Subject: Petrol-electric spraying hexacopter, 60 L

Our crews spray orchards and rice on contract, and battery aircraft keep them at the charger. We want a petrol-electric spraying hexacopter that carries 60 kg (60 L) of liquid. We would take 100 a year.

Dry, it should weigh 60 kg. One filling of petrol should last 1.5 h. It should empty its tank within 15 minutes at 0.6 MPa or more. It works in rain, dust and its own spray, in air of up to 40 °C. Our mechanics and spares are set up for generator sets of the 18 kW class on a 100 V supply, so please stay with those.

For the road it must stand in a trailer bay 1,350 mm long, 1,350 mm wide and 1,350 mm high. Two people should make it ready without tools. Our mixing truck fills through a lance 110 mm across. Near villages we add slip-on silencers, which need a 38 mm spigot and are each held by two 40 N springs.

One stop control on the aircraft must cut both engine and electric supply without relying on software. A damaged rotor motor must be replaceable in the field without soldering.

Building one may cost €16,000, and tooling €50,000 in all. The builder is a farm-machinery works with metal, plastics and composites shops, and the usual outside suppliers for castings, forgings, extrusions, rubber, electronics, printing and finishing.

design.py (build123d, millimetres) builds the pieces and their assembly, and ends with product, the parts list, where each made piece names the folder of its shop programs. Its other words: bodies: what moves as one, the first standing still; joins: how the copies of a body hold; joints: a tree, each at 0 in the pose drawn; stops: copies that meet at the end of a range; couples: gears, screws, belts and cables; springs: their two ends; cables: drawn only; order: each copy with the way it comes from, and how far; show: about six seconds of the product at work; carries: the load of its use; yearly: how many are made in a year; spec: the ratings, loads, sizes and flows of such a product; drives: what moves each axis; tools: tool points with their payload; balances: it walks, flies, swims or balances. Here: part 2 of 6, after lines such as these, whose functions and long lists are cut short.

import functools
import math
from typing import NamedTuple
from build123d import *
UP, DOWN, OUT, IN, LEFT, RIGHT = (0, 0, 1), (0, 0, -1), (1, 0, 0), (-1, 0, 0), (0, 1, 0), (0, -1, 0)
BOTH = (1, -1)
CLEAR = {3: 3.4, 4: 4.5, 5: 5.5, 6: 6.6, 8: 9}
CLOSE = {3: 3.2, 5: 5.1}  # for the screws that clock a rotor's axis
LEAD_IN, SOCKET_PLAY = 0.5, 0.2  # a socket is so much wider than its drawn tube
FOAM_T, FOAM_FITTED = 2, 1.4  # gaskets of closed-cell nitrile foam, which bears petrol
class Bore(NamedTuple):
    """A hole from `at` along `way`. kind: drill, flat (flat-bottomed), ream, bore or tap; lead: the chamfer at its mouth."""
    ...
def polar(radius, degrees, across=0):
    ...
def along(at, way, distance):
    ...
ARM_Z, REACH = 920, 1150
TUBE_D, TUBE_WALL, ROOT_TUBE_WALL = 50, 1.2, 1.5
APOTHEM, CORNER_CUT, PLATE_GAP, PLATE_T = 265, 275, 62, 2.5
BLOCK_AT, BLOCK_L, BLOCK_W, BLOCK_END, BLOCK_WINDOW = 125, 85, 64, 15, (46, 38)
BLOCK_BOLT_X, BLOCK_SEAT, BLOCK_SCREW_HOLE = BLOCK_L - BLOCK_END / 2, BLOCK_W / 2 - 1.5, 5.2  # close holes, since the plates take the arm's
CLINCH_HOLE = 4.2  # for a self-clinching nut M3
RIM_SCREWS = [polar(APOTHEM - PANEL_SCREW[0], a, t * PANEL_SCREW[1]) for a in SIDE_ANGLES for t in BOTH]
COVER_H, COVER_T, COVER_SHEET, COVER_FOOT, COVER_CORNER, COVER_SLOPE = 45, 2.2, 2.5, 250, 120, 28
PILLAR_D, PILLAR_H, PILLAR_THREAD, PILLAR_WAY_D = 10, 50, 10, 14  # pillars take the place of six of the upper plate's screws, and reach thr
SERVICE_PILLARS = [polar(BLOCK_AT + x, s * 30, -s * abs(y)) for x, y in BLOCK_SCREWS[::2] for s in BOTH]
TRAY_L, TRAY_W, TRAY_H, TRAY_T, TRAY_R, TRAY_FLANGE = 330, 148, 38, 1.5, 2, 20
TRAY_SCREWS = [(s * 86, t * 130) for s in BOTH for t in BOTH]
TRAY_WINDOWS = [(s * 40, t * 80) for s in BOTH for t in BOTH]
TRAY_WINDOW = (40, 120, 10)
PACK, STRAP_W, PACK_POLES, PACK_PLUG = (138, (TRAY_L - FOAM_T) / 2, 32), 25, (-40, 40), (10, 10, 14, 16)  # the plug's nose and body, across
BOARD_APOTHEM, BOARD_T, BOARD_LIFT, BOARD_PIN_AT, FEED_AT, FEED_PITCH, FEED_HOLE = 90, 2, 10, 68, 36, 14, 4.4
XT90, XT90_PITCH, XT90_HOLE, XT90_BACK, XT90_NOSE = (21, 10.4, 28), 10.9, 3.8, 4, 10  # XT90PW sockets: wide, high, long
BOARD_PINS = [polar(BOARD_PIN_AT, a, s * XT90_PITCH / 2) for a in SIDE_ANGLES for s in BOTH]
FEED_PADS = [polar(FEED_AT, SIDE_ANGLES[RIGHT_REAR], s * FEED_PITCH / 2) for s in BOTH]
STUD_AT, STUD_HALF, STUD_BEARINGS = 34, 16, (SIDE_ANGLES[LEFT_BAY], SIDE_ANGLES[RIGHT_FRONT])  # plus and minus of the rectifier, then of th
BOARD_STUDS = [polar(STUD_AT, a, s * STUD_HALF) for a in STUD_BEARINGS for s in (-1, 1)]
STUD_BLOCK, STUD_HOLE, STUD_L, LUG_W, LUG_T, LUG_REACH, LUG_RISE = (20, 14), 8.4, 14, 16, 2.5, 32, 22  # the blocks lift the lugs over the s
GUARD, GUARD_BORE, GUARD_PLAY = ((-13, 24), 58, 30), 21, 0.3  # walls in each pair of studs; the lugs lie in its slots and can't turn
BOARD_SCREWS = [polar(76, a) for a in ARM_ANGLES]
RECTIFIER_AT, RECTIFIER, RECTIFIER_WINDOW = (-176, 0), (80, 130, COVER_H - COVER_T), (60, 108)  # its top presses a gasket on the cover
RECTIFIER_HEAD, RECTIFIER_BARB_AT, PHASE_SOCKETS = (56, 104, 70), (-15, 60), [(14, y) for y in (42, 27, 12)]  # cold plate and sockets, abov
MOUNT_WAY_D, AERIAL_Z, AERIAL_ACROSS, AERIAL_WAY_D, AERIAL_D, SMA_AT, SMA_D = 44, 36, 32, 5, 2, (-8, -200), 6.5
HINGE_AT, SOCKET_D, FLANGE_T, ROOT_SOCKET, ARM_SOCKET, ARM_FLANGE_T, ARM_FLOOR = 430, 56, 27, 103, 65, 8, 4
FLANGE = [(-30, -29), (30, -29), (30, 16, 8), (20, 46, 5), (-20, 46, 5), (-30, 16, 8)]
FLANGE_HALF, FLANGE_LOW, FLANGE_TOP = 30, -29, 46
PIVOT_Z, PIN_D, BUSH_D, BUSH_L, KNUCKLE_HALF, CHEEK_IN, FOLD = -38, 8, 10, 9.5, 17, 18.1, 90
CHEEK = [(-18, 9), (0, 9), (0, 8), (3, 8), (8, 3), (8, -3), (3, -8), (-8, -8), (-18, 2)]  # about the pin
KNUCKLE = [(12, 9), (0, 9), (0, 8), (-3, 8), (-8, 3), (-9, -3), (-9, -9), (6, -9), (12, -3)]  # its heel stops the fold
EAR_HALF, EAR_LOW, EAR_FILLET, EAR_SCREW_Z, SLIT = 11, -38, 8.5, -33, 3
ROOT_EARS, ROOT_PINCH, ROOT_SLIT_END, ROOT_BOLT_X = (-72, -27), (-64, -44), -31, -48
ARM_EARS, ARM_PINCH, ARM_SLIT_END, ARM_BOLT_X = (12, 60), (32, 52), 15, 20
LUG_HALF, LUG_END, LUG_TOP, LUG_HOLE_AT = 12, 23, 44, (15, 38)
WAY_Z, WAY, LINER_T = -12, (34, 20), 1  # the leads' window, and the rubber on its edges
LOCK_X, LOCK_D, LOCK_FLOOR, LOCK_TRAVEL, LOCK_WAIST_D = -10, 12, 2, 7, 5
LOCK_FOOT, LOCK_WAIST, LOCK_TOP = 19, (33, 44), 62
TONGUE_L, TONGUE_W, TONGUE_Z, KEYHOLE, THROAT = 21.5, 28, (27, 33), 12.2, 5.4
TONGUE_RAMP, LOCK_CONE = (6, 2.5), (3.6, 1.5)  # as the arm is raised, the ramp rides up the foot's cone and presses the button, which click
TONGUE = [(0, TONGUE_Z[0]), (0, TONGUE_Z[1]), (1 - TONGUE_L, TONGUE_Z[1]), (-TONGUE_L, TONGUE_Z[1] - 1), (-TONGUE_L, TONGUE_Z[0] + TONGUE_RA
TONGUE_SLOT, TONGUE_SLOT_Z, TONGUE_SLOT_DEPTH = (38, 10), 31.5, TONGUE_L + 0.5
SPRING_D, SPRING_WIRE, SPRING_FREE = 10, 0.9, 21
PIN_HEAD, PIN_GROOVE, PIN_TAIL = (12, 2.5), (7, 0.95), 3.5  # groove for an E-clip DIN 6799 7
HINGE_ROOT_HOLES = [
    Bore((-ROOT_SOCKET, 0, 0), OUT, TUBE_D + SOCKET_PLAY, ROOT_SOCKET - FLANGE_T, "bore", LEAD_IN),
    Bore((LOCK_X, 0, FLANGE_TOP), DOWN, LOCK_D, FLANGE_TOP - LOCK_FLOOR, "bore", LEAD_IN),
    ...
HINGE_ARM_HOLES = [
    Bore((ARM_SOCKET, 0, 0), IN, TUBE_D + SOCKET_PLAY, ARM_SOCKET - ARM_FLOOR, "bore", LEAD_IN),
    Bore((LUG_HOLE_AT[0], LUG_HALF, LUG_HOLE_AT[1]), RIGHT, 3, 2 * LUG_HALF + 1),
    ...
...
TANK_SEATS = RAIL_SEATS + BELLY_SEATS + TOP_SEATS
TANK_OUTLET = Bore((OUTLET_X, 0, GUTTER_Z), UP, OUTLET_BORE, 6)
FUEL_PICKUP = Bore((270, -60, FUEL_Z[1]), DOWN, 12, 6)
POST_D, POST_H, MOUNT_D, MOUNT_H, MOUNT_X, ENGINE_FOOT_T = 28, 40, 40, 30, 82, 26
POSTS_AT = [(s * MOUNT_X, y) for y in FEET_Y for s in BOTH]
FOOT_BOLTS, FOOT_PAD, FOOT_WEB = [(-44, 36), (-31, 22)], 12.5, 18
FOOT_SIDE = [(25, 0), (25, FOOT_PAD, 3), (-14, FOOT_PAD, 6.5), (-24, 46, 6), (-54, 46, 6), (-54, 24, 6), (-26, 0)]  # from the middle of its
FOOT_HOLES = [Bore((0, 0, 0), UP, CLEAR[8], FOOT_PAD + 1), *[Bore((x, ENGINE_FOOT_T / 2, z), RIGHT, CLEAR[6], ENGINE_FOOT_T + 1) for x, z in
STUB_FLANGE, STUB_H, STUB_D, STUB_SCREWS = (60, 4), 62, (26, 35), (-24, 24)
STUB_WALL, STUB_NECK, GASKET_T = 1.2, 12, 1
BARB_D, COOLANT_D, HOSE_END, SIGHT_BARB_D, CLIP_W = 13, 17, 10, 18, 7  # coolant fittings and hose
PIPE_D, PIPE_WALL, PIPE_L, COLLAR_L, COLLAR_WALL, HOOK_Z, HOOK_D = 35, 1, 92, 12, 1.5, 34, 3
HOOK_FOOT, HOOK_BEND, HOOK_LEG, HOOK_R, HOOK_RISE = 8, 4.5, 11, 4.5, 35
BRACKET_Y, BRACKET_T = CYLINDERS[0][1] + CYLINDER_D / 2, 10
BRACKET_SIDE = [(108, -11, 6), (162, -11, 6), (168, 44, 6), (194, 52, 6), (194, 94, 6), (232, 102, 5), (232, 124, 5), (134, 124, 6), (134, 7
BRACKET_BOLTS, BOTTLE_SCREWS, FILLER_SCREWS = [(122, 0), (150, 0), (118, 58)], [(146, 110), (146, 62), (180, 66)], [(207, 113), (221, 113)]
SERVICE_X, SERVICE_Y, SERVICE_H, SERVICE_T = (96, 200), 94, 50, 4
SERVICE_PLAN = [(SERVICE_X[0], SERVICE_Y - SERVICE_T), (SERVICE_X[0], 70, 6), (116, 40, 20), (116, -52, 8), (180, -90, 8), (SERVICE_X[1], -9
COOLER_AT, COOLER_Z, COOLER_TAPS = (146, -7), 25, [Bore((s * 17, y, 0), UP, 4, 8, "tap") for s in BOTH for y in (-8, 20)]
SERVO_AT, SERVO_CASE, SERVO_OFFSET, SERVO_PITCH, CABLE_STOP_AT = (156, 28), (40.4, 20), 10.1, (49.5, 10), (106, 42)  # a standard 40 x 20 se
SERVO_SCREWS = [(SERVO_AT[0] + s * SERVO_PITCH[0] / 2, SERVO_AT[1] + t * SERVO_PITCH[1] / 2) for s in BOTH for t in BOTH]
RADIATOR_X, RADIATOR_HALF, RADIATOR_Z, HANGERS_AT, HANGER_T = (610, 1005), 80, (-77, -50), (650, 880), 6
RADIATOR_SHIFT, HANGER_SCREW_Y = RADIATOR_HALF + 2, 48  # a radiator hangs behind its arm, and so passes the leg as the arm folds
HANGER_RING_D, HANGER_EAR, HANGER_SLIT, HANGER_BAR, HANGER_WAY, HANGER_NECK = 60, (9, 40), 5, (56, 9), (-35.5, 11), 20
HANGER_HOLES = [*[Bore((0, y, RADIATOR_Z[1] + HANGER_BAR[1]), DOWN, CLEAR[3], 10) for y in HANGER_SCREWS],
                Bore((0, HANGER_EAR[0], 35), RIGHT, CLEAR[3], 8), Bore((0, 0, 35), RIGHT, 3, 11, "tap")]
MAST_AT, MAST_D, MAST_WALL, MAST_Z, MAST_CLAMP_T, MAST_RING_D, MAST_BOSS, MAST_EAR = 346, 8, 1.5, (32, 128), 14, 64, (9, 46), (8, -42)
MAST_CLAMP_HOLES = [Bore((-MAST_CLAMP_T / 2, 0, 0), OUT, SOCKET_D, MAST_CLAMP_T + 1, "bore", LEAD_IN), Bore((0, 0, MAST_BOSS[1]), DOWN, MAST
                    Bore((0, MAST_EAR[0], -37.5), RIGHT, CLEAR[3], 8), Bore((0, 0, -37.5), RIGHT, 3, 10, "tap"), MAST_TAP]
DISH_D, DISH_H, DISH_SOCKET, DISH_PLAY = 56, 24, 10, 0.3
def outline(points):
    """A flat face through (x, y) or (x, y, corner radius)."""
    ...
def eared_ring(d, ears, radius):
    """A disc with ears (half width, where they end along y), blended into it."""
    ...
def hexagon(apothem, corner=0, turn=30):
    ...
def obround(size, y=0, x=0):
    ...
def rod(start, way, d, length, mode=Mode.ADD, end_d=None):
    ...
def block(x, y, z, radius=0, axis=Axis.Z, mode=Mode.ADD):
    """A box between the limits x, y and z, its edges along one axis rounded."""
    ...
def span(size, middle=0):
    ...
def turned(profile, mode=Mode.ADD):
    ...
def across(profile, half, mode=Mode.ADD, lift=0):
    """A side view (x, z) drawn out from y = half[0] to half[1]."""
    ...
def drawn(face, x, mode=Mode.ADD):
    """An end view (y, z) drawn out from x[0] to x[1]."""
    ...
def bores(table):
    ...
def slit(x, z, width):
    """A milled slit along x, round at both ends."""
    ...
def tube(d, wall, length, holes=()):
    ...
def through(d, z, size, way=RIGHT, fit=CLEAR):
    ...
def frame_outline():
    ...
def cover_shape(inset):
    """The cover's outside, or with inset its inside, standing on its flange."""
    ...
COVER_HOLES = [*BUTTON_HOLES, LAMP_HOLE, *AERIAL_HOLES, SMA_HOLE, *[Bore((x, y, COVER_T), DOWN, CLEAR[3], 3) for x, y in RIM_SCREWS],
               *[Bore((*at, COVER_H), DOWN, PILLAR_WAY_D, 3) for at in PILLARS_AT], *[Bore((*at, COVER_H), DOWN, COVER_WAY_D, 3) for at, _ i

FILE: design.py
def make_cover():
    with BuildPart() as cover:
        extrude(hexagon(APOTHEM, COVER_CORNER), COVER_T)
        add(cover_shape(0))
        add(cover_shape(COVER_T), mode=Mode.SUBTRACT)
        with BuildSketch(Plane.XY.offset(COVER_H)):
            with Locations(*POSTS_AT):
                Circle(MOUNT_WAY_D / 2)
            with Locations(RECTIFIER_AT):
                RectangleRounded(*RECTIFIER_WINDOW, 6)
        extrude(amount=-2 * COVER_T, mode=Mode.SUBTRACT)
        bores(COVER_HOLES)
    return cover.part


def make_cover_gasket():
    with BuildPart() as gasket:
        with BuildSketch():
            add(hexagon(APOTHEM, COVER_CORNER))
            add(frame_outline(), mode=Mode.INTERSECT)
            add(hexagon(COVER_FOOT - 1, COVER_CORNER - 1), mode=Mode.SUBTRACT)
            with Locations(*RIM_SCREWS):
                Circle(CLEAR[3] / 2, mode=Mode.SUBTRACT)
        extrude(amount=FOAM_T)
    return gasket.part


def make_rectifier_gasket():
    with BuildPart() as gasket:
        with BuildSketch():
            RectangleRounded(*RECTIFIER[:2], 4)
            RectangleRounded(RECTIFIER_HEAD[0] + 1, RECTIFIER_HEAD[1] + 1, 4, mode=Mode.SUBTRACT)
        extrude(amount=FOAM_T)
    return gasket.part


def make_battery_tray():
    w, t, r, rim = TRAY_W / 2, TRAY_T, TRAY_R, TRAY_W / 2 + TRAY_FLANGE
    lower = [(w, 0, r + t), (w, TRAY_H - t, r), (rim, TRAY_H - t), (rim, TRAY_H), (w - t, TRAY_H, r + t), (w - t, t, r)]
    with BuildPart() as tray:
        across(lower + [(-x, *rest) for x, *rest in reversed(lower)], span(TRAY_L))
        for x, y in TRAY_WINDOWS:
            block(span(TRAY_WINDOW[0], x), span(TRAY_WINDOW[1], y), (-1, t + 1), TRAY_WINDOW[2], mode=Mode.SUBTRACT)
        bores([Bore((x, y, TRAY_H), DOWN, CLEAR[4], 2 * t) for x, y in TRAY_SCREWS])
    return tray.part


def make_distribution_board():
    with BuildPart() as board:
        with BuildSketch():
            add(hexagon(BOARD_APOTHEM))
            with Locations(*BOARD_SCREWS):
                Circle(4.3 / 2, mode=Mode.SUBTRACT)
            with Locations(*BOARD_STUDS):
                Circle(STUD_HOLE / 2, mode=Mode.SUBTRACT)
            with Locations(*BOARD_PINS):
                Circle(XT90_HOLE / 2, mode=Mode.SUBTRACT)
            with Locations(*FEED_PADS):
                Circle(FEED_HOLE / 2, mode=Mode.SUBTRACT)
        extrude(amount=BOARD_T)
    return board.part


def make_lug_guard():
    """It drops over two studs, and their lugs hold it down."""
    ends, wide, high = GUARD
    with BuildPart() as guard:
        block(ends, span(wide), (0, high), 6)
        for s in BOTH:
            rod((0, s * STUD_HALF, 0), UP, GUARD_BORE, high, Mode.SUBTRACT)
            block((0, ends[1]), span(LUG_W + 2 * GUARD_PLAY, s * STUD_HALF), (STUD_BLOCK[1] - GUARD_PLAY, high), mode=Mode.SUBTRACT)
    return guard.part


def make_pack_pad():
    with BuildPart() as pad:
        with BuildSketch():
            RectangleRounded(PACK[0] - 8, PACK[2] - 4, 3)
        extrude(amount=FOAM_T)
    return pad.part


# Arm

ROOT_TUBE_L, ARM_TUBE_L = HINGE_AT - FLANGE_T - BLOCK_AT, REACH + TUBE_END - HINGE_AT - ARM_FLOOR
ROOT_TUBE_HOLES = [through(TUBE_D, z, 5, fit=CLOSE) for z in (BLOCK_BOLT_X, HINGE_AT + ROOT_BOLT_X - BLOCK_AT)]
ARM_TUBE_HOLES = [through(TUBE_D, ARM_BOLT_X - ARM_FLOOR, 5, fit=CLOSE), Bore((-TUBE_D / 2, 0, ARM_TUBE_L - TUBE_END + LEAD_HOLE_X), OUT, LEAD_HOLE_D, 6),
                  *[Bore((0, s * TUBE_D / 2, ARM_TUBE_L - TUBE_END + x), (0, -s, 0), CLOSE[3], 3) for x in MOUNT_DOTS for s in BOTH]]


def make_root_tube():
    return tube(TUBE_D, ROOT_TUBE_WALL, ROOT_TUBE_L, ROOT_TUBE_HOLES)


def make_arm_tube():
    return tube(TUBE_D, TUBE_WALL, ARM_TUBE_L, ARM_TUBE_HOLES)


def make_hinge_root():
    with BuildPart() as hinge:
        drawn(outline(FLANGE), (-FLANGE_T, 0))
        rod((-ROOT_SOCKET, 0, 0), OUT, SOCKET_D, ROOT_SOCKET - FLANGE_T)
        drawn(eared_ring(SOCKET_D, [(EAR_HALF, EAR_LOW)], EAR_FILLET), ROOT_EARS)
        for half in ((CHEEK_IN, FLANGE_HALF), (-FLANGE_HALF, -CHEEK_IN)):
            across(CHEEK, half, lift=PIVOT_Z)
        drawn(obround(WAY, WAY_Z), (-FLANGE_T, 0), Mode.SUBTRACT)
        drawn(obround(TONGUE_SLOT, TONGUE_SLOT_Z), (-TONGUE_SLOT_DEPTH, 0), Mode.SUBTRACT)
        bores(HINGE_ROOT_HOLES)
        slit((-ROOT_SOCKET, ROOT_SLIT_END), (EAR_LOW, -20), SLIT)
    return hinge.part


def make_hinge_arm():
    with BuildPart() as hinge:
        drawn(outline(FLANGE), (0, ARM_FLANGE_T))
        rod((ARM_FLANGE_T, 0, 0), OUT, SOCKET_D, ARM_SOCKET - ARM_FLANGE_T)
        drawn(eared_ring(SOCKET_D, [(LUG_HALF, LUG_TOP)], EAR_FILLET), (ARM_FLANGE_T, LUG_END))
        drawn(eared_ring(SOCKET_D, [(EAR_HALF, EAR_LOW)], EAR_FILLET), (ARM_FLANGE_T, ARM_EARS[1]))
        across(KNUCKLE, span(2 * KNUCKLE_HALF), lift=PIVOT_Z)
        drawn(eared_ring(SOCKET_D, [(KNUCKLE_HALF, EAR_LOW)], EAR_FILLET), (ARM_FLANGE_T, ARM_EARS[0]))
        across(TONGUE, span(TONGUE_W))
        block((-TONGUE_L, LOCK_X), span(THROAT), TONGUE_Z, mode=Mode.SUBTRACT)
        drawn(obround(WAY, WAY_Z), (0, ARM_FLOOR), Mode.SUBTRACT)
        bores(HINGE_ARM_HOLES)
        slit((ARM_SLIT_END, ARM_SOCKET), (EAR_LOW, -20), SLIT)
    return hinge.part


PIN_GRIP = 2 * FLANGE_HALF + 0.2
PIN_R, LOCK_R = PIN_D / 2 - 0.02, LOCK_D / 2 - 0.04


def make_hinge_pin():
    (head, high), (groove, wide), end = PIN_HEAD, PIN_GROOVE, PIN_GRIP + PIN_TAIL
    with BuildPart() as pin:
        turned([(0, -high), (head / 2, -high), (head / 2, 0), (PIN_R, 0), (PIN_R, PIN_GRIP), (groove / 2, PIN_GRIP), (groove / 2, PIN_GRIP + wide),
                (PIN_R, PIN_GRIP + wide), (PIN_R, end - LEAD_IN), (PIN_R - LEAD_IN, end), (0, end)])
    return pin.part


def make_lock_button():
    low, high = LOCK_WAIST
    with BuildPart() as button:
        turned([(0, LOCK_FOOT), (LOCK_R, LOCK_FOOT), (LOCK_R, low - LOCK_CONE[1]), (LOCK_CONE[0], low), (LOCK_WAIST_D / 2, low), (LOCK_WAIST_D / 2, high), (LOCK_R, high),
                (LOCK_R, LOCK_TOP - 1), (LOCK_R - 1, LOCK_TOP), (0, LOCK_TOP)])
    return button.part


def make_lock_spring():
    return tube(SPRING_D, SPRING_WIRE, LOCK_FOOT - LOCK_FLOOR)


def mount_section():
    """The extruded profile: clamp ring with its ears, neck and controller case."""
    with BuildSketch() as section:
        add(eared_ring(SOCKET_D, [(MOUNT_EAR_HALF, MOUNT_EAR_LOW), (NECK_HALF, CASE_Z[0])], 1.5))
        with Locations((0, sum(CASE_Z) / 2)):
            RectangleRounded(2 * CASE_HALF, CASE_Z[1] - CASE_Z[0], 1)
        with Locations(*[(s * CASE_HALF, z) for s in BOTH for z in CASE_GROOVES]):
            Circle(0.6, mode=Mode.SUBTRACT)
        Circle(MOUNT_SHOULDER_D / 2, mode=Mode.SUBTRACT)
    return section.face()


def make_motor_mount():
    with BuildPart() as mount:
        drawn(mount_section(), CASE_X)
        wide = span(2 * CASE_HALF)
        block((CASE_X[0], RING_FROM), wide, (MOUNT_EAR_LOW, CASE_Z[0]), mode=Mode.SUBTRACT)
        block((MOUNT_EAR_END, CASE_X[1]), wide, (MOUNT_EAR_LOW, -SOCKET_D / 2), mode=Mode.SUBTRACT)
        block(CASE_X, span(MOUNT_SLIT), (MOUNT_EAR_LOW, -20), mode=Mode.SUBTRACT)
        extrude(Pos(0, 0, CASE_Z[0] + CASE_FLOOR) * outline(CASE_ROOM), CASE_Z[1], dir=UP, mode=Mode.SUBTRACT)
        with BuildSketch(Plane.XZ):
            with Locations(*[(x, 0) for x in MOUNT_SLOTS]):
                SlotOverall(MOUNT_SLOT[1], MOUNT_SLOT[0], rotation=90)
        extrude(amount=CASE_HALF, both=True, mode=Mode.SUBTRACT)
        bores(MOUNT_BORES + MOUNT_HOLES)
    return mount.part


def make_controller_lid():
    with BuildPart() as lid:
        with BuildSketch():
            with Locations((sum(CASE_X) / 2, 0)):
                RectangleRounded(CASE_X[1] - CASE_X[0], 2 * CASE_HALF, 2)
            RectangleRounded(*LID_EARS)
            with Locations((PHASE_X, 0)):
                RectangleRounded(*PHASE_WINDOW, 2, mode=Mode.SUBTRACT)
            for d, places in ((SPIGOT_D + 0.3, [(0, 0)]), (CLEAR[4], BASE_SCREWS), (CLEAR[3], LID_SCREWS)):
                with Locations(*places):
                    Circle(d / 2, mode=Mode.SUBTRACT)
        extrude(amount=LID_T)
        bores(LID_SINKS)
    return lid.part


def lens_outside():
    with BuildPart() as part:
        with BuildSketch():
            with Locations((0, LENS_TAB_END)):
                RectangleRounded(*LENS_TAB[:2], 4.5, align=(Align.CENTER, Align.MIN))
        extrude(amount=LENS_TAB[2], taper=1)
        fillet(part.faces().sort_by(Axis.Z)[-1].edges(), LENS_FILLET + LENS_WALL)
        turned(LENS_OUTSIDE)
        fillet([e for e in part.edges(Select.NEW) if e.center().Z > 1 and e.center().Y < LENS_TAB_END / 3], LENS_FILLET)
    return part.part


def lens_tab_hollow():
    with BuildPart() as part:
        with BuildSketch() as plan:
            with Locations((0, LENS_TAB_END + LENS_WALL)):
                Rectangle(LENS_TAB[0] - 2 * LENS_WALL, LENS_TAB[1], align=(Align.CENTER, Align.MIN))
            Circle(LENS_OUTSIDE[3][0] + 0.1, mode=Mode.SUBTRACT)
            fillet(plan.vertices(), 2)
        extrude(amount=LENS_TAB[2] - LENS_WALL, taper=1)
        fillet(part.faces().sort_by(Axis.Z)[-1].edges(), LENS_FILLET)
    return part.part


def lens_inside():
    with BuildPart() as part:
        turned(LENS_INSIDE)
        for s in BOTH:
            rod((0, s * LAMP_SCREW_AT, LAMP_Z + LAMP_T), UP, LAMP_BOSS_D, 24, Mode.SUBTRACT, LAMP_BOSS_D + 0.6)
            rod((0, s * LAMP_SCREW_AT, LAMP_Z + LAMP_T), UP, PILOT + 0.1, 17.4, end_d=PILOT - 0.3)
        with BuildSketch(Plane.XY.offset(LENS_INSIDE[-1][1])):
            with Locations(*[(s * (LENS_RIB_X + LENS_RIB_W / 2), 0) for s in BOTH]):
                RectangleRounded(LENS_RIB_W, LENS_RIB_W, 1)
        extrude(amount=42, taper=-0.6, mode=Mode.SUBTRACT)
        add(lens_tab_hollow())
    return part.part


def make_lens():
    with BuildPart() as lens:
        add(lens_outside())
        add(lens_inside(), mode=Mode.SUBTRACT)
        bores(LENS_HOLES)
    return lens.part


def make_lamp_board():
    with BuildPart() as board:
        with BuildSketch():
            Circle(LAMP_D / 2)
            with Locations(*[(s * LAMP_SCREW_AT, 0) for s in BOTH]):
                Circle(3.2 / 2, mode=Mode.SUBTRACT)
        extrude(amount=LAMP_T)
    return board.part


# Rotor


def make_motor_base():
    seat, land = BEARING_SEAT_D / 2, SHOULDER_D / 2
    with BuildPart() as base:
        turned([*BASE_OUTSIDE, (seat + LEAD_IN, BASE_TOP), (seat, BASE_TOP - LEAD_IN), (seat, BEARING_Z[1]), (land, BEARING_Z[1]), (land, BEARING_Z[0] + BEARING_W),
                (seat, BEARING_Z[0] + BEARING_W), (seat, -2 + LEAD_IN), (seat + LEAD_IN, -2)])
        with BuildSketch(Plane.XY.offset(BASE_FLOOR)):
            Circle(BASE_ROOM_D / 2)
            Circle(BEARING_TUBE_D / 2, mode=Mode.SUBTRACT)
        extrude(amount=BASE_TOP, mode=Mode.SUBTRACT)
        with BuildSketch():
            with PolarLocations(BASE_VENT_R, BASE_VENTS):
                RectangleRounded(*BASE_VENT)
        extrude(amount=STATOR_Z[0], mode=Mode.SUBTRACT)
        with BuildSketch():
            for a in DRAIN_ANGLES:
                SlotCenterPoint(polar((DRAIN_FROM + BASE_VENT_R) / 2, a), polar(BASE_VENT_R, a), DRAIN_W)
        extrude(amount=DRAIN_H, mode=Mode.SUBTRACT)
        bores(BASE_TAPS)
    return base.part

def make_bell_cap():
    spigot = BELL_IN / 2 - 0.02
    with BuildPart() as cap:
        turned([(SHAFT_D / 2, BELL_Z[1]), (CAP_HUB_D / 2, BELL_Z[1]), (CAP_HUB_D / 2, CAP_BAR_Z), (CAP_IN / 2, CAP_BAR_Z), (CAP_IN / 2, CAP_SPIGOT_Z),
                (spigot - LEAD_IN, CAP_SPIGOT_Z), (spigot, CAP_SPIGOT_Z + LEAD_IN),
                (spigot, BELL_Z[1]), (BELL_D / 2, BELL_Z[1]), (BELL_D / 2, CAP_TOP - 2), (BELL_D / 2 - 2, CAP_TOP), (BOSS_D / 2, CAP_TOP), (BOSS_D / 2, BOSS_TOP), (SHAFT_D / 2, BOSS_TOP)])
        with BuildSketch(Plane.XY.offset(CAP_BAR_Z)):
            Circle(CAP_IN / 2)
            SlotOverall(*CAP_BAR, mode=Mode.SUBTRACT)
        extrude(amount=CAP_TOP - CAP_SKIN - CAP_BAR_Z, mode=Mode.SUBTRACT)
        with BuildSketch(Plane.XY.offset(CAP_VENT_Z[0])):
            with PolarLocations(CAP_VENT_R, CAP_VENTS, 15):
                Circle(CAP_VENT_D / 2)
        extrude(amount=CAP_VENT_Z[1] - CAP_VENT_Z[0], mode=Mode.SUBTRACT)
        bores(CAP_HOLES)
    return cap.part


def make_motor_shaft():
    (head, high), r, pilot = SHAFT_HEAD, SHAFT_SEAT_D / 2, SHAFT_PILOT_D / 2
    with BuildPart() as shaft:
        turned([(0, BEARING_Z[0] - high), (head / 2, BEARING_Z[0] - high), (head / 2, BEARING_Z[0]), (r, BEARING_Z[0]), (r, BASE_TOP), (pilot, BASE_TOP + 1),
                (pilot, SHAFT_TOP - LEAD_IN), (pilot - LEAD_IN, SHAFT_TOP), (0, SHAFT_TOP)])
        bores([Bore((0, 0, SHAFT_TOP), DOWN, 6, SHAFT_THREAD, "tap")])
    return shaft.part


def make_bearing_spacer():
    return tube(SPACER_D, (SPACER_D - SHAFT_D - 0.2) / 2, BEARING_Z[1] - BEARING_Z[0] - BEARING_W)


HUB_PLATE_REAMED = [Bore((s * BLADE_PIVOT, 0, HUB_PLATE[2]), DOWN, BLADE_BOLT_D + 0.05, 4, "ream") for s in BOTH]


def make_hub_plate():
    with BuildPart() as plate:
        with BuildSketch():
            SlotOverall(*HUB_PLATE[:2])
            Circle(CLEAR[6] / 2, mode=Mode.SUBTRACT)
            with Locations(*HUB_SCREWS):
                Circle(CLEAR[4] / 2, mode=Mode.SUBTRACT)
        extrude(amount=HUB_PLATE[2])
        bores(HUB_PLATE_REAMED)
    return plate.part


def aerofoil(x, front, rear, front_z, rear_z, thick):
    """A cambered section with a short upright land at each edge, where its two skins meet."""
    def skin(side):
        points = []
        for u in (0, 0.04, 0.12, 0.3, 0.5, 0.75, 1):
            body = 2.6 * math.sqrt(u) * (1 - u) * (thick - EDGE_LAND) / 2
            arch = 4 * CAMBER * u * (1 - u) * max(front - rear - 28, 0)
            points.append(Vector(x, front + (rear - front) * u, front_z + (rear_z - front_z) * u + arch + side * (body + EDGE_LAND / 2)))
        return points
    upper, lower = skin(1), skin(-1)
    steps = [0, 0.06, 0.15, 0.33, 0.52, 0.76, 1]
    return Face(Wire([Edge.make_spline(upper, parameters=steps), Edge.make_line(upper[-1], lower[-1]), Edge.make_spline(lower, parameters=steps), Edge.make_line(lower[0], upper[0])]))


@functools.cache
def make_left_blade():
    # Turns anticlockwise from above. The sections' centres rise along the line of pull and lift, which spares the neck bending.
    # Carbon skins on a light core, and solid laminate round the eye; drawn as one solid
    with BuildPart() as blade:
        with BuildSketch(Plane.XY.offset(PAD_T / 2)):
            Circle(PAD_R)
            Rectangle(PAD_END + 0.5, 2 * PAD_R, align=(Align.MIN, Align.CENTER))
        extrude(amount=PAD_T / 2, both=True, taper=1)
        loft([aerofoil(*row) for row in BLADE_ROWS])
        rod((0, 0, 0), UP, BLADE_EYE, PAD_T, Mode.SUBTRACT)
    return blade.part


def make_right_blade():
    with BuildPart() as blade:
        add(mirror(make_left_blade(), Plane.XZ, mode=Mode.PRIVATE))
    return blade.part


# Drop rod and fork

DROP_ROD_HOLES = [through(ROD_D, MOUNT_EAR_LOW + ROD_BOLT_Z - ROD_Z[0], 3)]


def make_rod_socket():
    with BuildPart() as socket:
        block(span(ROD_FLANGE[0]), span(ROD_FLANGE[1]), (-ROD_FLANGE[2], 0), 4)
        rod((0, 0, 0), DOWN, ROD_BOSS_D, ROD_SOCKET_L)
        bores(ROD_SOCKET_HOLES)
    return socket.part


def make_drop_rod():
    return tube(ROD_D, ROD_WALL, ROD_Z[1] - ROD_Z[0], DROP_ROD_HOLES)


def make_fork_hub():
    with BuildPart() as hub:
        block(span(HUB_BLOCK[0]), span(HUB_BLOCK[1]), HUB_Z, HUB_BLOCK[2])
        for s in BOTH:  # the shoulders slope into the fork arms
            across([(s * (HUB_BLOCK[0] / 2 - u), HUB_Z[1] - v) for u, v in ((HUB_SHOULDER[0], 0), (0, 0), (0, HUB_SHOULDER[1]))], span(HUB_BLOCK[1]), Mode.SUBTRACT)
        extrude(Pos(0, 0, HUB_Z[1]) * eared_ring(ROD_BOSS_D, [(HUB_EAR[0], -HUB_EAR[1])], 5.5), HUB_TOP - HUB_Z[1], dir=UP)
        block(span(HUB_BLOCK[0]), span(FORK_SLOT), (HUB_Z[0], FORK_PIVOT[1] + FORK_ROOF), mode=Mode.SUBTRACT)
        with BuildSketch(Plane.XZ):
            with Locations((0, (HUB_TOP + HUB_SLIT_END) / 2)):
                SlotCenterToCenter(HUB_TOP - HUB_SLIT_END, SLIT, rotation=90)
        extrude(amount=HUB_EAR[1], mode=Mode.SUBTRACT)
        bores(FORK_HUB_HOLES)
    return hub.part


def fork_core():
    return Solid.make_cone(4.4, 4.1, NOZZLE_TAP.depth, Plane(NOZZLE_TAP.at))


@functools.cache
def moulded_fork_arm():
    with BuildSketch() as pocket:
        add(outline(FORK_POCKET))
        Circle(FORK_EYE, mode=Mode.SUBTRACT)
    with BuildPart() as arm:
        for side in BOTH:
            face = Plane.XZ * outline(FORK_OUTLINE)
            extrude(face if side > 0 else -face, FORK_T / 2, taper=0.6)
            floor = Plane.XZ.offset(side * FORK_T / 2) * pocket.face()
            extrude(-floor if side > 0 else floor, (FORK_T - FORK_WEB) / 2, taper=1, mode=Mode.SUBTRACT)
            (x, z), d = FORK_TAIL_CORE
            rod((x, -side * FORK_T / 2, z), (0, side, 0), d, (FORK_T - FORK_WEB) / 2, Mode.SUBTRACT, d - 0.2)
        rod((0, FORK_T / 2, 0), RIGHT, FORK_PIN_D + 0.25, FORK_T, Mode.SUBTRACT)
        add(fork_core(), mode=Mode.SUBTRACT)
    return arm.part


def make_fork_arm():
    with BuildPart() as arm:
        add(moulded_fork_arm())
        bores([NOZZLE_TAP, POST_TAP])
    return arm.part


# Landing gear

LEG_L, SKID_TUBE_L = LEG_TOP - 2 * LEG_INSET, SKID_L - 2 * FOOT_END
LEG_HOLES = [through(LEG_D, z - LEG_INSET, size) for z, size in ((TEE_BOLT_Z, 4), (LEG_TOP + LEG_SOCKET_BOLT, 4), *[(CLAMP_AT + z, 5) for z in CLAMP_BOLTS])]
SKID_HOLES = [through(LEG_D, SKID_TUBE_L / 2 + s * LEG_Y, 4, IN) for s in BOTH]
RAIL_HOLES = [*[through(RAIL_D, RAIL_HALF + s * (CLAMP_X - RAIL_BOLT), 4, IN) for s in BOTH], *[through(RAIL_D, RAIL_HALF + x, 5, IN) for x in RAIL_SCREWS],
              *[Bore((RAIL_D / 2, 0, RAIL_HALF + x), IN, RAIL_SPACER[1] + 0.2, 4) for x in RAIL_SCREWS]]


def make_leg():
    return tube(LEG_D, LEG_WALL, LEG_L, LEG_HOLES)


def make_skid():
    return tube(LEG_D, SKID_WALL, SKID_TUBE_L, SKID_HOLES)


def make_rail():
    return tube(RAIL_D, RAIL_WALL, 2 * RAIL_HALF, RAIL_HOLES)


def make_skid_sleeve():
    return tube(SLEEVE_D, SLEEVE_WALL, SLEEVE_L)


def make_skid_foot():
    with BuildPart() as foot:
        turned([(0, 0), (SLEEVE_D / 2, 0, 3), (SLEEVE_D / 2, FOOT_L), (LEG_D / 2 - FOOT_GRIP, FOOT_L), (LEG_D / 2 - FOOT_GRIP, FOOT_END), (0, FOOT_END)])
    return foot.part


def make_leg_socket():
    r, bore = FITTING_D / 2, (LEG_D + SOCKET_PLAY) / 2
    with BuildPart() as socket:
        turned([(0, 10), (r, 10), (r, -LEG_SOCKET_L), (bore + LEAD_IN, -LEG_SOCKET_L), (bore, LEAD_IN - LEG_SOCKET_L), (bore, -LEG_INSET), (0, -LEG_INSET)])
        split(bisect_by=Plane((0, 0, 0), z_dir=PLUMB), keep=Keep.BOTTOM)
        bores(LEG_SOCKET_HOLES)
    return socket.part


def make_skid_tee():
    r = FITTING_D / 2
    with BuildPart() as tee:
        rod((0, -TEE_L / 2, 0), LEFT, FITTING_D, TEE_L)
        block(span(FITTING_D), span(TEE_L), (0, r))
        rod((0, 0, r), UP, TEE_BOSS_D, TEE_TOP - r)
        bores(TEE_HOLES)
    return tee.part


def make_rail_clamp():
    with BuildPart() as clamp:
        block((-CLAMP_END, FITTING_D / 2), span(FITTING_D), span(CLAMP_L))
        fillet(clamp.edges().filter_by(Axis.Z).group_by(Axis.X)[-1], CLAMP_CORNER)
        split(bisect_by=Plane(along((0, 0, 0), INBOARD, CLAMP_FACE), z_dir=INBOARD), keep=Keep.BOTTOM)
        rod(along((0, 0, 0), INBOARD, CLAMP_FACE), INBOARD, CLAMP_BOSS_D, CLAMP_END - CLAMP_FACE)
        bores(CLAMP_HOLES)
    return clamp.part


# Tanks

FILLER = Plane(FILLER_AT, x_dir=(math.cos(math.radians(FILLER_TILT)), 0, math.sin(math.radians(FILLER_TILT))), z_dir=(-math.sin(math.radians(FILLER_TILT)), 0, math.cos(math.radians(FILLER_TILT))))
SPOUT_KNEE = along(SPOUT_FROM, polar(1, SPOUT_ANGLES[0]), SPOUT_RUN)
SPOUT_CENTRE = along(SPOUT_KNEE, polar(1, SPOUT_ANGLES[0] + 90), SPOUT_BEND)
SPOUT_END = along(along(SPOUT_CENTRE, polar(1, SPOUT_ANGLES[1] - 90), SPOUT_BEND), polar(1, SPOUT_ANGLES[1]), SPOUT_TIP)


def upright(point):
    return (point[0], 0, point[1])


SPOUT = Plane(upright(SPOUT_END), z_dir=upright(polar(1, SPOUT_ANGLES[1])))


def pillow(side, half, radius, inset):
    """A side view drawn out to both sides with every edge rounded."""
    face = outline(side)
    if inset:
        face = Face(face.outer_wire().offset_2d(-inset, kind=Kind.INTERSECTION))
    with BuildPart() as part:
        extrude(Plane.XZ * face, half - inset, both=True)
        hollow = [e for e in part.edges().filter_by(Axis.Y) if sum(part.part.is_inside(e.center() + upright(polar(0.5, a))) for a in range(10, 360, 30)) > 6]
        if hollow:
            fillet(hollow, radius + inset)
        fillet([e for e in part.edges() if abs(abs(e.center().Y) - half + inset) < 1e-6 or is_corner(part.part, e)], radius - inset)
    return part.part


def is_corner(solid, edge):
    first, second = [f.normal_at(edge.center()) for f in solid.faces() if any(edge.is_same(e) for e in f.edges())][:2]
    return first.get_angle(second) > 1


def filler_neck(inset):
    with BuildPart() as nose:
        with BuildSketch(FILLER.offset(-SHOULDER_DROP - inset)):
            Circle(NOSE_R - inset)
            with Locations((240, 0)):
                Circle(NECK_ROOT - inset)
            add(outline([polar(NOSE_R - inset, s * NECK_FLARE) for s in BOTH] + [along((240, 0), polar(1, -s * NECK_FLARE), NECK_ROOT - inset) for s in BOTH]))
        extrude(amount=-300)
        for (a, b), side in ((NECK_UNDER, 1), (NECK_OVER, -1)):
            inward = Vector(a[1] - b[1], 0, b[0] - a[0]).normalized() * side
            split(bisect_by=Plane(Vector(upright(a)) + inward * inset, z_dir=inward))
        split(bisect_by=Plane.YZ.offset(NECK_UNDER[1][0]), keep=Keep.BOTTOM)
        fillet([e for e in nose.edges() if e.center().X < NECK_UNDER[1][0] - 1 and is_corner(nose.part, e)], 8 - inset)
    return nose.part


NECK_FLARE = 90 + math.degrees(math.asin((NECK_ROOT - NOSE_R) / 240))


def edges_on(tank, plane):
    return [e for e in tank.edges() if all(abs(plane.to_local_coords(e @ u).Z) < 1e-3 for u in (0, 0.3, 0.6)) and is_corner(tank.part, e)]


def blend(tank, plane, radius):
    """Rounds the corner where a neck leaves a wall."""
    fillet(edges_on(tank, plane), radius)


@functools.cache
def spray_tank_shape(inset):
    with BuildPart() as tank:
        add(pillow(TANK_SIDE, TANK_HALF, TANK_R, inset))
        add(pillow(BULGE_SIDE, BULGE_HALF, BULGE_R, inset))
        fillet([e for e in tank.edges() if abs(abs(e.center().Y) - TANK_HALF + inset) < 1e-4 and is_corner(tank.part, e)], BLEND + inset)
        add(pillow(GUTTER_SIDE, GUTTER_HALF, GUTTER_R, inset))
        fillet([e for e in tank.edges() if e.center().Z < SUMP_Z + TANK_R and is_corner(tank.part, e)], BLEND + inset)
        add(filler_neck(inset))
        blend(tank, Plane.YZ.offset(TANK_SIDE[0][0] + inset), BLEND + inset)
    return tank.part


FILLER_HOLE = Bore(tuple(FILLER.from_local_coords((0, 0, -SHOULDER_DROP))), tuple(-FILLER.z_dir), FILLER_MOUTH, 2 * TANK_WALL, "flat")


def make_spray_tank():
    with BuildPart() as tank:
        add(spray_tank_shape(0))
        add(spray_tank_shape(TANK_WALL), mode=Mode.SUBTRACT)
        bores([*TANK_SEATS, TANK_OUTLET, FILLER_HOLE])
    return tank.part


@functools.cache
def fuel_tank_shape(inset):
    with BuildPart() as tank:
        add(pillow([(x, z) for x, z in zip((*FUEL_X, *FUEL_X[::-1]), (FUEL_Z[0], FUEL_Z[0], FUEL_Z[1], FUEL_Z[1]))], FUEL_HALF, FUEL_R, inset))
        way, d = upright(polar(1, SPOUT_ANGLES[0])), SPOUT_D - 2 * inset
        with Locations(Plane(upright(SPOUT_FROM), z_dir=way)):
            Cone(SPOUT_ROOT_D / 2 - inset, d / 2, SPOUT_RUN, align=(Align.CENTER, Align.CENTER, Align.MIN))
        with BuildSketch(Plane(upright(SPOUT_KNEE), z_dir=way)):
            Circle(d / 2)
        revolve(axis=Axis(upright(SPOUT_CENTRE), RIGHT), revolution_arc=SPOUT_ANGLES[1] - SPOUT_ANGLES[0])
        rod(SPOUT.from_local_coords((0, 0, -SPOUT_TIP)), SPOUT.z_dir, d, SPOUT_TIP - inset)
        fillet(edges_on(tank, SPOUT.offset(-inset)), SPOUT_R - inset)
        blend(tank, Plane.YZ.offset(FUEL_X[1] - inset), 1 + inset)
    return tank.part


SPOUT_HOLE = Bore(tuple(SPOUT.origin), tuple(-SPOUT.z_dir), SPOUT_MOUTH, 2 * FUEL_WALL, "flat")


def make_fuel_tank():
    with BuildPart() as tank:
        add(fuel_tank_shape(0))
        add(fuel_tank_shape(FUEL_WALL), mode=Mode.SUBTRACT)
        bores([FUEL_PICKUP, SPOUT_HOLE])
    return tank.part


def cradle_side():
    """The cradle from the front: the floor's edge, and an arm that leans with the leg."""
    (left, right), knee = CRADLE_FOOT, CRADLE_Z + 20
    top = CLAMP_X - (CRADLE_TOP - RAIL_Z) * SIN / COS
    return [(left, CRADLE_Z), (right, CRADLE_Z), (right, knee), (top + CRADLE_ARM / 2, CRADLE_TOP, 6), (top - CRADLE_ARM / 2, CRADLE_TOP, 6), (left, knee)]


def cradle_floor():
    shoulder, neck = FUEL_STRAPS[1] + STRAP_W / 2 + 4, CRADLE_HALF - 10
    end = [(FUEL_X[1], shoulder), (CRADLE_FOOT[1], neck), (CRADLE_FOOT[0], neck), (FUEL_X[0], shoulder)]
    with BuildSketch() as floor:
        add(outline(end + [(x, -y) for x, y in reversed(end)]))
        with Locations((sum(FUEL_X) / 2, 0)):
            RectangleRounded(*CRADLE_WINDOW, mode=Mode.SUBTRACT)
    return floor.face()


def make_fuel_cradle():
    t, r, half = CRADLE_T, CRADLE_R, CRADLE_HALF
    side = [(half, CRADLE_Z, r + t), (half, CRADLE_TOP), (half - t, CRADLE_TOP), (half - t, CRADLE_Z + t, r)]
    with BuildPart() as cradle:
        drawn(outline(side + [(-y, *rest) for y, *rest in reversed(side)]), FUEL_X)
        across(cradle_side(), span(2 * half), Mode.INTERSECT)
        block(CRADLE_FOOT, span(2 * half - 30), (CRADLE_Z, FUEL_Z[0]), mode=Mode.SUBTRACT)
        extrude(Pos(0, 0, CRADLE_Z) * cradle_floor(), t, dir=UP)
        bores([Bore((x, half, z), RIGHT, CLEAR[5], 2 * half) for x, z in CRADLE_BOLTS])
    return cradle.part


def make_fuel_pad():
    with BuildPart() as pad:
        with BuildSketch():
            SlotOverall(*FUEL_PAD[:2])
            with Locations(*[(x, 0) for x in CLAMP_BOLTS]):
                Circle(FUEL_PAD_HOLE / 2, mode=Mode.SUBTRACT)
        extrude(amount=FUEL_PAD[2])
    return pad.part


# What carries the generator set, and its exhaust


def make_engine_post():
    with BuildPart() as post:
        Cylinder(POST_D / 2, POST_H, align=(Align.CENTER, Align.CENTER, Align.MIN))
        chamfer(post.edges().filter_by(GeomType.CIRCLE), LEAD_IN)
        bores([Bore((0, 0, POST_H), DOWN, 8, POST_H, "tap")])
    return post.part


def make_engine_foot():
    with BuildPart() as foot:
        across(FOOT_SIDE, span(ENGINE_FOOT_T))
        for s in BOTH:
            block((-16, 20), (s * FOOT_WEB / 2, s * ENGINE_FOOT_T), (3, 9), 2.5, Axis.Y, Mode.SUBTRACT)
        bores(FOOT_HOLES)
    return foot.part


STUB_HOLES = [Bore((0, y, STUB_FLANGE[1]), DOWN, CLEAR[5], 5) for y in STUB_SCREWS]


def make_exhaust_stub():
    (flange, thick), (low, high) = STUB_FLANGE, STUB_D
    with BuildPart() as stub:
        turned([(low / 2 - STUB_WALL, 0), (flange / 2, 0), (flange / 2, thick), (low / 2, thick), (low / 2, STUB_NECK), (high / 2, STUB_H),
                (high / 2 - STUB_WALL, STUB_H), (low / 2 - STUB_WALL, STUB_NECK)])
        bores(STUB_HOLES)
    return stub.part


def make_exhaust_pipe():
    return tube(PIPE_D, PIPE_WALL, PIPE_L)


def make_exhaust_collar():
    return tube(PIPE_D + 2 * COLLAR_WALL, COLLAR_WALL, COLLAR_L)


def make_spring_hook():
    """A loop for a silencer's spring; its two feet lie along the pipe."""
    way, normal = upright(polar(1, HOOK_RISE)), upright(polar(1, HOOK_RISE + 90))
    knee = along((HOOK_BEND, 0, 0), normal, HOOK_BEND)
    with BuildPart() as hook:
        for s in BOTH:
            rod((0, s * HOOK_R, 0), DOWN, HOOK_D, HOOK_FOOT)
            with BuildSketch(Plane((0, s * HOOK_R, 0))):
                Circle(HOOK_D / 2)
            revolve(axis=Axis((HOOK_BEND, 0, 0), LEFT), revolution_arc=90 - HOOK_RISE)
            rod(along(knee, LEFT, s * HOOK_R), way, HOOK_D, HOOK_LEG)
        tip = along(knee, way, HOOK_LEG)
        with BuildSketch(Plane(along(tip, RIGHT, HOOK_R), z_dir=way)):
            Circle(HOOK_D / 2)
        revolve(axis=Axis(tip, normal), revolution_arc=180)
    return hook.part


BRACKET_HOLES = [Bore((*at, BRACKET_T), DOWN, CLEAR[size], BRACKET_T + 1) for size, places in ((6, BRACKET_BOLTS), (4, BOTTLE_SCREWS + FILLER_SCREWS)) for at in places]


def make_header_bracket():
    with BuildPart() as bracket:
        extrude(outline(BRACKET_SIDE), BRACKET_T)
        bores(BRACKET_HOLES)
    return bracket.part


SERVICE_TAPS = [Bore((x, SERVICE_Y, z), LEFT, 4, SERVICE_T + 1.5, "tap") for x, z in (*SERVO_SCREWS, CABLE_STOP_AT)]


def service_floor():
    with BuildSketch() as floor:
        add(outline(SERVICE_PLAN))
        for size, places in ((5, SERVICE_PILLARS), (4, [along(COOLER_AT, hole.at, 1) for hole in COOLER_TAPS])):
            with Locations(*places):
                Circle(CLEAR[size] / 2, mode=Mode.SUBTRACT)
    return floor.face()


def service_wall():
    """The upright flange from the front, above its bend."""
    (left, right), low = SERVICE_X, 2 * SERVICE_T
    with BuildSketch() as wall:
        add(outline([(left, low), (right, low), (right, SERVICE_H, 6), (left, SERVICE_H, 6)]))
        with Locations(SERVO_AT):
            RectangleRounded(SERVO_CASE[0] + 0.5, SERVO_CASE[1] + 0.5, 1, mode=Mode.SUBTRACT)
    return wall.face()


def make_service_bracket():
    t, y = SERVICE_T, SERVICE_Y
    with BuildPart() as bracket:
        extrude(service_floor(), t, dir=UP)
        drawn(outline([(y - 2 * t, 0), (y + t, 0, 2 * t), (y + t, 3 * t), (y, 3 * t), (y, t, t), (y - 2 * t, t)]), SERVICE_X)
        extrude(Pos(0, y, 0) * (Plane.XZ * service_wall()), t, dir=LEFT)
        bores(SERVICE_TAPS)
    return bracket.part


def hanger_section():
    low, (half, thick) = RADIATOR_Z[1], HANGER_BAR
    with BuildSketch() as section:
        add(eared_ring(HANGER_RING_D, [HANGER_EAR], 2))
        add(outline([(-HANGER_NECK, -20), (-HANGER_NECK / 2, low, 4), (RADIATOR_SHIFT + half, low, 1), (RADIATOR_SHIFT + half, low + thick, 1), (HANGER_NECK + 4, low + thick, 6), (HANGER_NECK, -20)]))
        Circle(TUBE_D / 2, mode=Mode.SUBTRACT)
        Rectangle(HANGER_SLIT, HANGER_EAR[1], align=(Align.CENTER, Align.MIN), mode=Mode.SUBTRACT)
        with Locations((0, HANGER_WAY[0])):
            Circle(HANGER_WAY[1] / 2, mode=Mode.SUBTRACT)
    return section.face()


def make_radiator_hanger():
    with BuildPart() as hanger:
        drawn(hanger_section(), span(HANGER_T))
        bores(HANGER_HOLES)
    return hanger.part


def make_mast_clamp():
    with BuildPart() as clamp:
        drawn(eared_ring(MAST_RING_D, [MAST_BOSS, MAST_EAR], 4.5), span(MAST_CLAMP_T))
        block(span(MAST_CLAMP_T), span(SLIT), (MAST_EAR[1], 0), mode=Mode.SUBTRACT)
        bores(MAST_CLAMP_HOLES)
    return clamp.part


MAST_LEAD_Z = MAST_Z[1] - DISH_SOCKET - 6  # the antenna's lead leaves where the mast bends least
MAST_HOLES = [Bore((-MAST_D / 2, 0, MAST_LEAD_Z - MAST_Z[0]), OUT, 4, 3)]


def make_mast():
    return tube(MAST_D, MAST_WALL, MAST_Z[1] - MAST_Z[0], MAST_HOLES)


def make_antenna_dish():
    with BuildPart() as dish:
        socket, way = (MAST_D + DISH_PLAY) / 2, MAST_D / 2 - 1.5
        turned([(socket, 0), (6.5, 0), (6.5, 2), (DISH_D / 2, DISH_H - 2), (DISH_D / 2, DISH_H), (way, DISH_H), (way, DISH_SOCKET), (socket, DISH_SOCKET)])
    return dish.part


# Standard parts. A screw's origin is under its head, and its shank points to -z

CAP_HEADS = {3: (5.5, 2.5), 4: (7, 3), 5: (8.5, 4), 6: (10, 5), 8: (13, 6)}  # head, key
BUTTON_HEADS = {3: (5.7, 1.65, 2), 4: (7.6, 2.2, 2.5), 5: (9.5, 2.75, 3), 6: (10.5, 3.3, 4), 8: (14, 4.4, 5)}
LOCK_NUTS = {3: (5.5, 2.4, 4), 4: (7, 3.2, 5), 5: (8, 4.7, 6.2), 8: (13, 6.8, 9.2)}


def hex_prism(flats, z, mode=Mode.ADD):
    extrude(Pos(0, 0, z[0]) * hexagon(flats / 2, turn=0), z[1] - z[0], dir=UP, mode=mode)


@functools.cache
def make_cap_screw(size, length):
    head, key = CAP_HEADS[size]
    with BuildPart() as screw:
        turned([(0, -length), (size / 2, -length), (size / 2, 0), (head / 2, 0), (head / 2, 0.9 * size), (0.45 * head, size), (0, size)])
        hex_prism(key, (size / 2, size), Mode.SUBTRACT)
    return screw.part


@functools.cache
def make_button_screw(size, length):
    head, high, key = BUTTON_HEADS[size]
    with BuildPart() as screw:
        turned([(0, -length), (size / 2, -length), (size / 2, 0), (head / 2, 0), (head / 2, 0.15 * high), (0.42 * head, 0.55 * high), (0.24 * head, high), (0, high)])
        hex_prism(key, (0.3 * high, high), Mode.SUBTRACT)
    return screw.part

def make_sunk_screw(length):
    """M4; its origin is the top of its head."""
    with BuildPart() as screw:
        turned([(0, -length), (2, -length), (2, -2.48), (4.48, 0), (0, 0)])
        hex_prism(2.5, (-1.5, 0), Mode.SUBTRACT)
    return screw.part


def make_tapping_screw(length):
    with BuildPart() as screw:
        turned([(0, -length), (0.3, -length), (1.45, 2.3 - length), (1.45, 0), (2.75, 0), (2.75, 1.4), (1.8, 2.4), (0, 2.4)])
        block(span(2.8), span(0.6), (1, 2.4), mode=Mode.SUBTRACT)
        block(span(0.6), span(2.8), (1, 2.4), mode=Mode.SUBTRACT)
    return screw.part


def make_set_screw(size, length):
    with BuildPart() as screw:
        rod((0, 0, 0), DOWN, size, length)
        hex_prism(size / 2, (-2, 0), Mode.SUBTRACT)
    return screw.part


def make_clinch_nut():
    with BuildPart() as nut:
        turned([(1.5, -0.9), (CLINCH_HOLE / 2, -0.9), (CLINCH_HOLE / 2, 0), (3.15, 0), (3.15, 1.5), (1.5, 1.5)])
    return nut.part


def make_hose_clip(d):
    """An ear clip as closed, with its ear toward +x."""
    with BuildPart() as clip:
        rod((0, 0, 0), UP, d + 1.4, CLIP_W)
        block((0, d / 2 + 3.5), span(6), (0, CLIP_W), 1)
        rod((0, 0, 0), UP, d, CLIP_W, Mode.SUBTRACT)
    return clip.part


def make_exhaust_gasket():
    with BuildPart() as gasket:
        add(make_ring(STUB_D[0] - 2 * STUB_WALL, STUB_FLANGE[0], GASKET_T))
        bores(STUB_HOLES)
    return gasket.part


def make_shoulder_screw(head, shank, thread, key):
    """head, shank and thread: diameter and length."""
    (d, high), r, grip, end = head, shank[0] / 2 - 0.015, shank[1], shank[1] + thread[1]
    with BuildPart() as screw:
        turned([(0, -end), (thread[0] / 2, -end), (thread[0] / 2, -grip), (r, -grip), (r, 0), (d / 2, 0), (d / 2, high - 0.5), (d / 2 - 0.5, high), (0, high)])
        hex_prism(key, (0.35 * high, high), Mode.SUBTRACT)
    return screw.part


@functools.cache
def make_lock_nut(size):
    flats, body, high = LOCK_NUTS[size]
    with BuildPart() as nut:
        hex_prism(flats, (0, body))
        rod((0, 0, body), UP, 0.94 * flats, high - body, end_d=0.8 * flats)
        rod((0, 0, 0), UP, size, high, Mode.SUBTRACT)
    return nut.part


def make_ring(bore, d, thick):
    return tube(d, (d - bore) / 2, thick)


def make_disc_spring(d, bore, thick, high):
    with BuildPart() as disc:
        turned([(d / 2, 0), (d / 2, thick), (bore / 2, high), (bore / 2, high - thick)])
    return disc.part


def make_grommet(hole, bore, wall, d, flange):
    """The wall that it sits in reaches down from z = 0."""
    with BuildPart() as grommet:
        turned([(bore / 2, flange), (d / 2, flange, flange / 2), (d / 2, 0), (hole / 2, 0), (hole / 2, -wall), (d / 2, -wall), (d / 2, -wall - flange, flange / 2), (bore / 2, -wall - flange)])
    return grommet.part


def make_spring_stack(d, bore, thick, high, discs):
    """Disc springs in series as fitted; the first one's outer rim lies on z = 0."""
    gap, land = high - thick, 0.4
    with BuildPart() as stack:
        add(make_ring(bore, d, discs * high))
        for i in range(discs + 1):
            rim, root = (d / 2, bore / 2 + land) if i % 2 else (bore / 2, d / 2 - land)
            turned([(rim, i * high - gap), (rim, i * high + gap), (root, i * high)], Mode.SUBTRACT)
    return stack.part


def make_gland(hole, wall, leads):
    """A blank grommet, pierced for each lead."""
    with BuildPart() as gland:
        add(make_grommet(hole, hole - 4, wall, hole + 5, 2))
        rod((0, 0, 0), DOWN, hole - 3, wall)
        bores([Bore((x, y, 0), DOWN, d, wall) for x, y, d in leads])
    return gland.part


def make_way_liner():
    with BuildPart() as liner:
        drawn(obround(WAY, WAY_Z), (0, ARM_FLOOR))
        drawn(obround([size - 2 * LINER_T for size in WAY], WAY_Z), (0, ARM_FLOOR), Mode.SUBTRACT)
    return liner.part


def make_lead_bush():
    r, deep = LEAD_HOLE_D / 2, CASE_Z[0] + CASE_FLOOR - TUBE_D / 2 + 4
    with BuildPart() as bush:
        turned([(r - LINER_T, 1), (r + 1.5, 1), (r + 1.5, 0), (r, 0), (r, -deep), (r - LINER_T, -deep)])
    return bush.part


def make_rail_pad():
    """It lies along the top of the rail."""
    (start, end), wide, thick = RAIL_PAD
    with BuildPart() as pad:
        rod((start, 0, 0), OUT, RAIL_D + 2 * thick, end - start)
        rod((start, 0, 0), OUT, RAIL_D, end - start, Mode.SUBTRACT)
        block((start, end), span(wide), (0, RAIL_D), mode=Mode.INTERSECT)
        for x in RAIL_SCREWS:
            block(span(RAIL_PAD_WINDOW[0], x), span(RAIL_PAD_WINDOW[1]), (0, RAIL_D), 2, mode=Mode.SUBTRACT)
    return pad.part


def make_fuel_strap():
    def loop(gap):
        (left, right), low, high = (FUEL_X[0] - gap, FUEL_X[1] + gap), CRADLE_Z - gap, FUEL_Z[1] + gap
        return [(left, low, gap or 0.1), (right, low, gap or 0.1), (right, high, FUEL_R + gap), (left, high, FUEL_R + gap)]
    with BuildPart() as strap:
        across(loop(1.5), span(STRAP_W))
        across(loop(0), span(STRAP_W), Mode.SUBTRACT)
    return strap.part


def make_e_clip():
    with BuildPart() as clip:
        add(make_ring(PIN_GROOVE[0], 14, 0.9))
        block((0, 8), span(5.8), (0, 1), mode=Mode.SUBTRACT)
    return clip.part


def make_hinge_bush():
    with BuildPart() as bush:
        turned([(PIN_D / 2, 1), (7.5, 1), (7.5, 0), (BUSH_D / 2, 0), (BUSH_D / 2, 1 - BUSH_L), (PIN_D / 2, 1 - BUSH_L)])
    return bush.part


def make_standoff():
    with BuildPart() as standoff:
        hex_prism(7, (0, BOARD_LIFT))
        rod((0, 0, 0), UP, 4, BOARD_LIFT, Mode.SUBTRACT)
    return standoff.part


def make_pillar():
    with BuildPart() as pillar:
        turned([(0, -PILLAR_THREAD), (2.5, -PILLAR_THREAD), (2.5, 0), (PILLAR_D / 2, 0), (PILLAR_D / 2, PILLAR_H - LEAD_IN), (PILLAR_D / 2 - LEAD_IN, PILLAR_H), (2.5, PILLAR_H),
                (2.5, PILLAR_H - PILLAR_THREAD), (0, PILLAR_H - PILLAR_THREAD)])
        for s in BOTH:
            block((s * 4, s * PILLAR_D), span(PILLAR_D), (26, 36), mode=Mode.SUBTRACT)
    return pillar.part


def make_tank_insert():
    r, flange = INSERT_D / 2, INSERT_FLANGE_D / 2
    with BuildPart() as insert:
        turned([(0, INSERT_LIFT), (flange, INSERT_LIFT), (flange, 0), (r, 0), (r, -TANK_WALL), (r - 1, -TANK_WALL - 2), (r - 1, -INSERT_L), (0, -INSERT_L)])
        rod((0, 0, INSERT_LIFT), DOWN, 5, INSERT_L, Mode.SUBTRACT)
    return insert.part
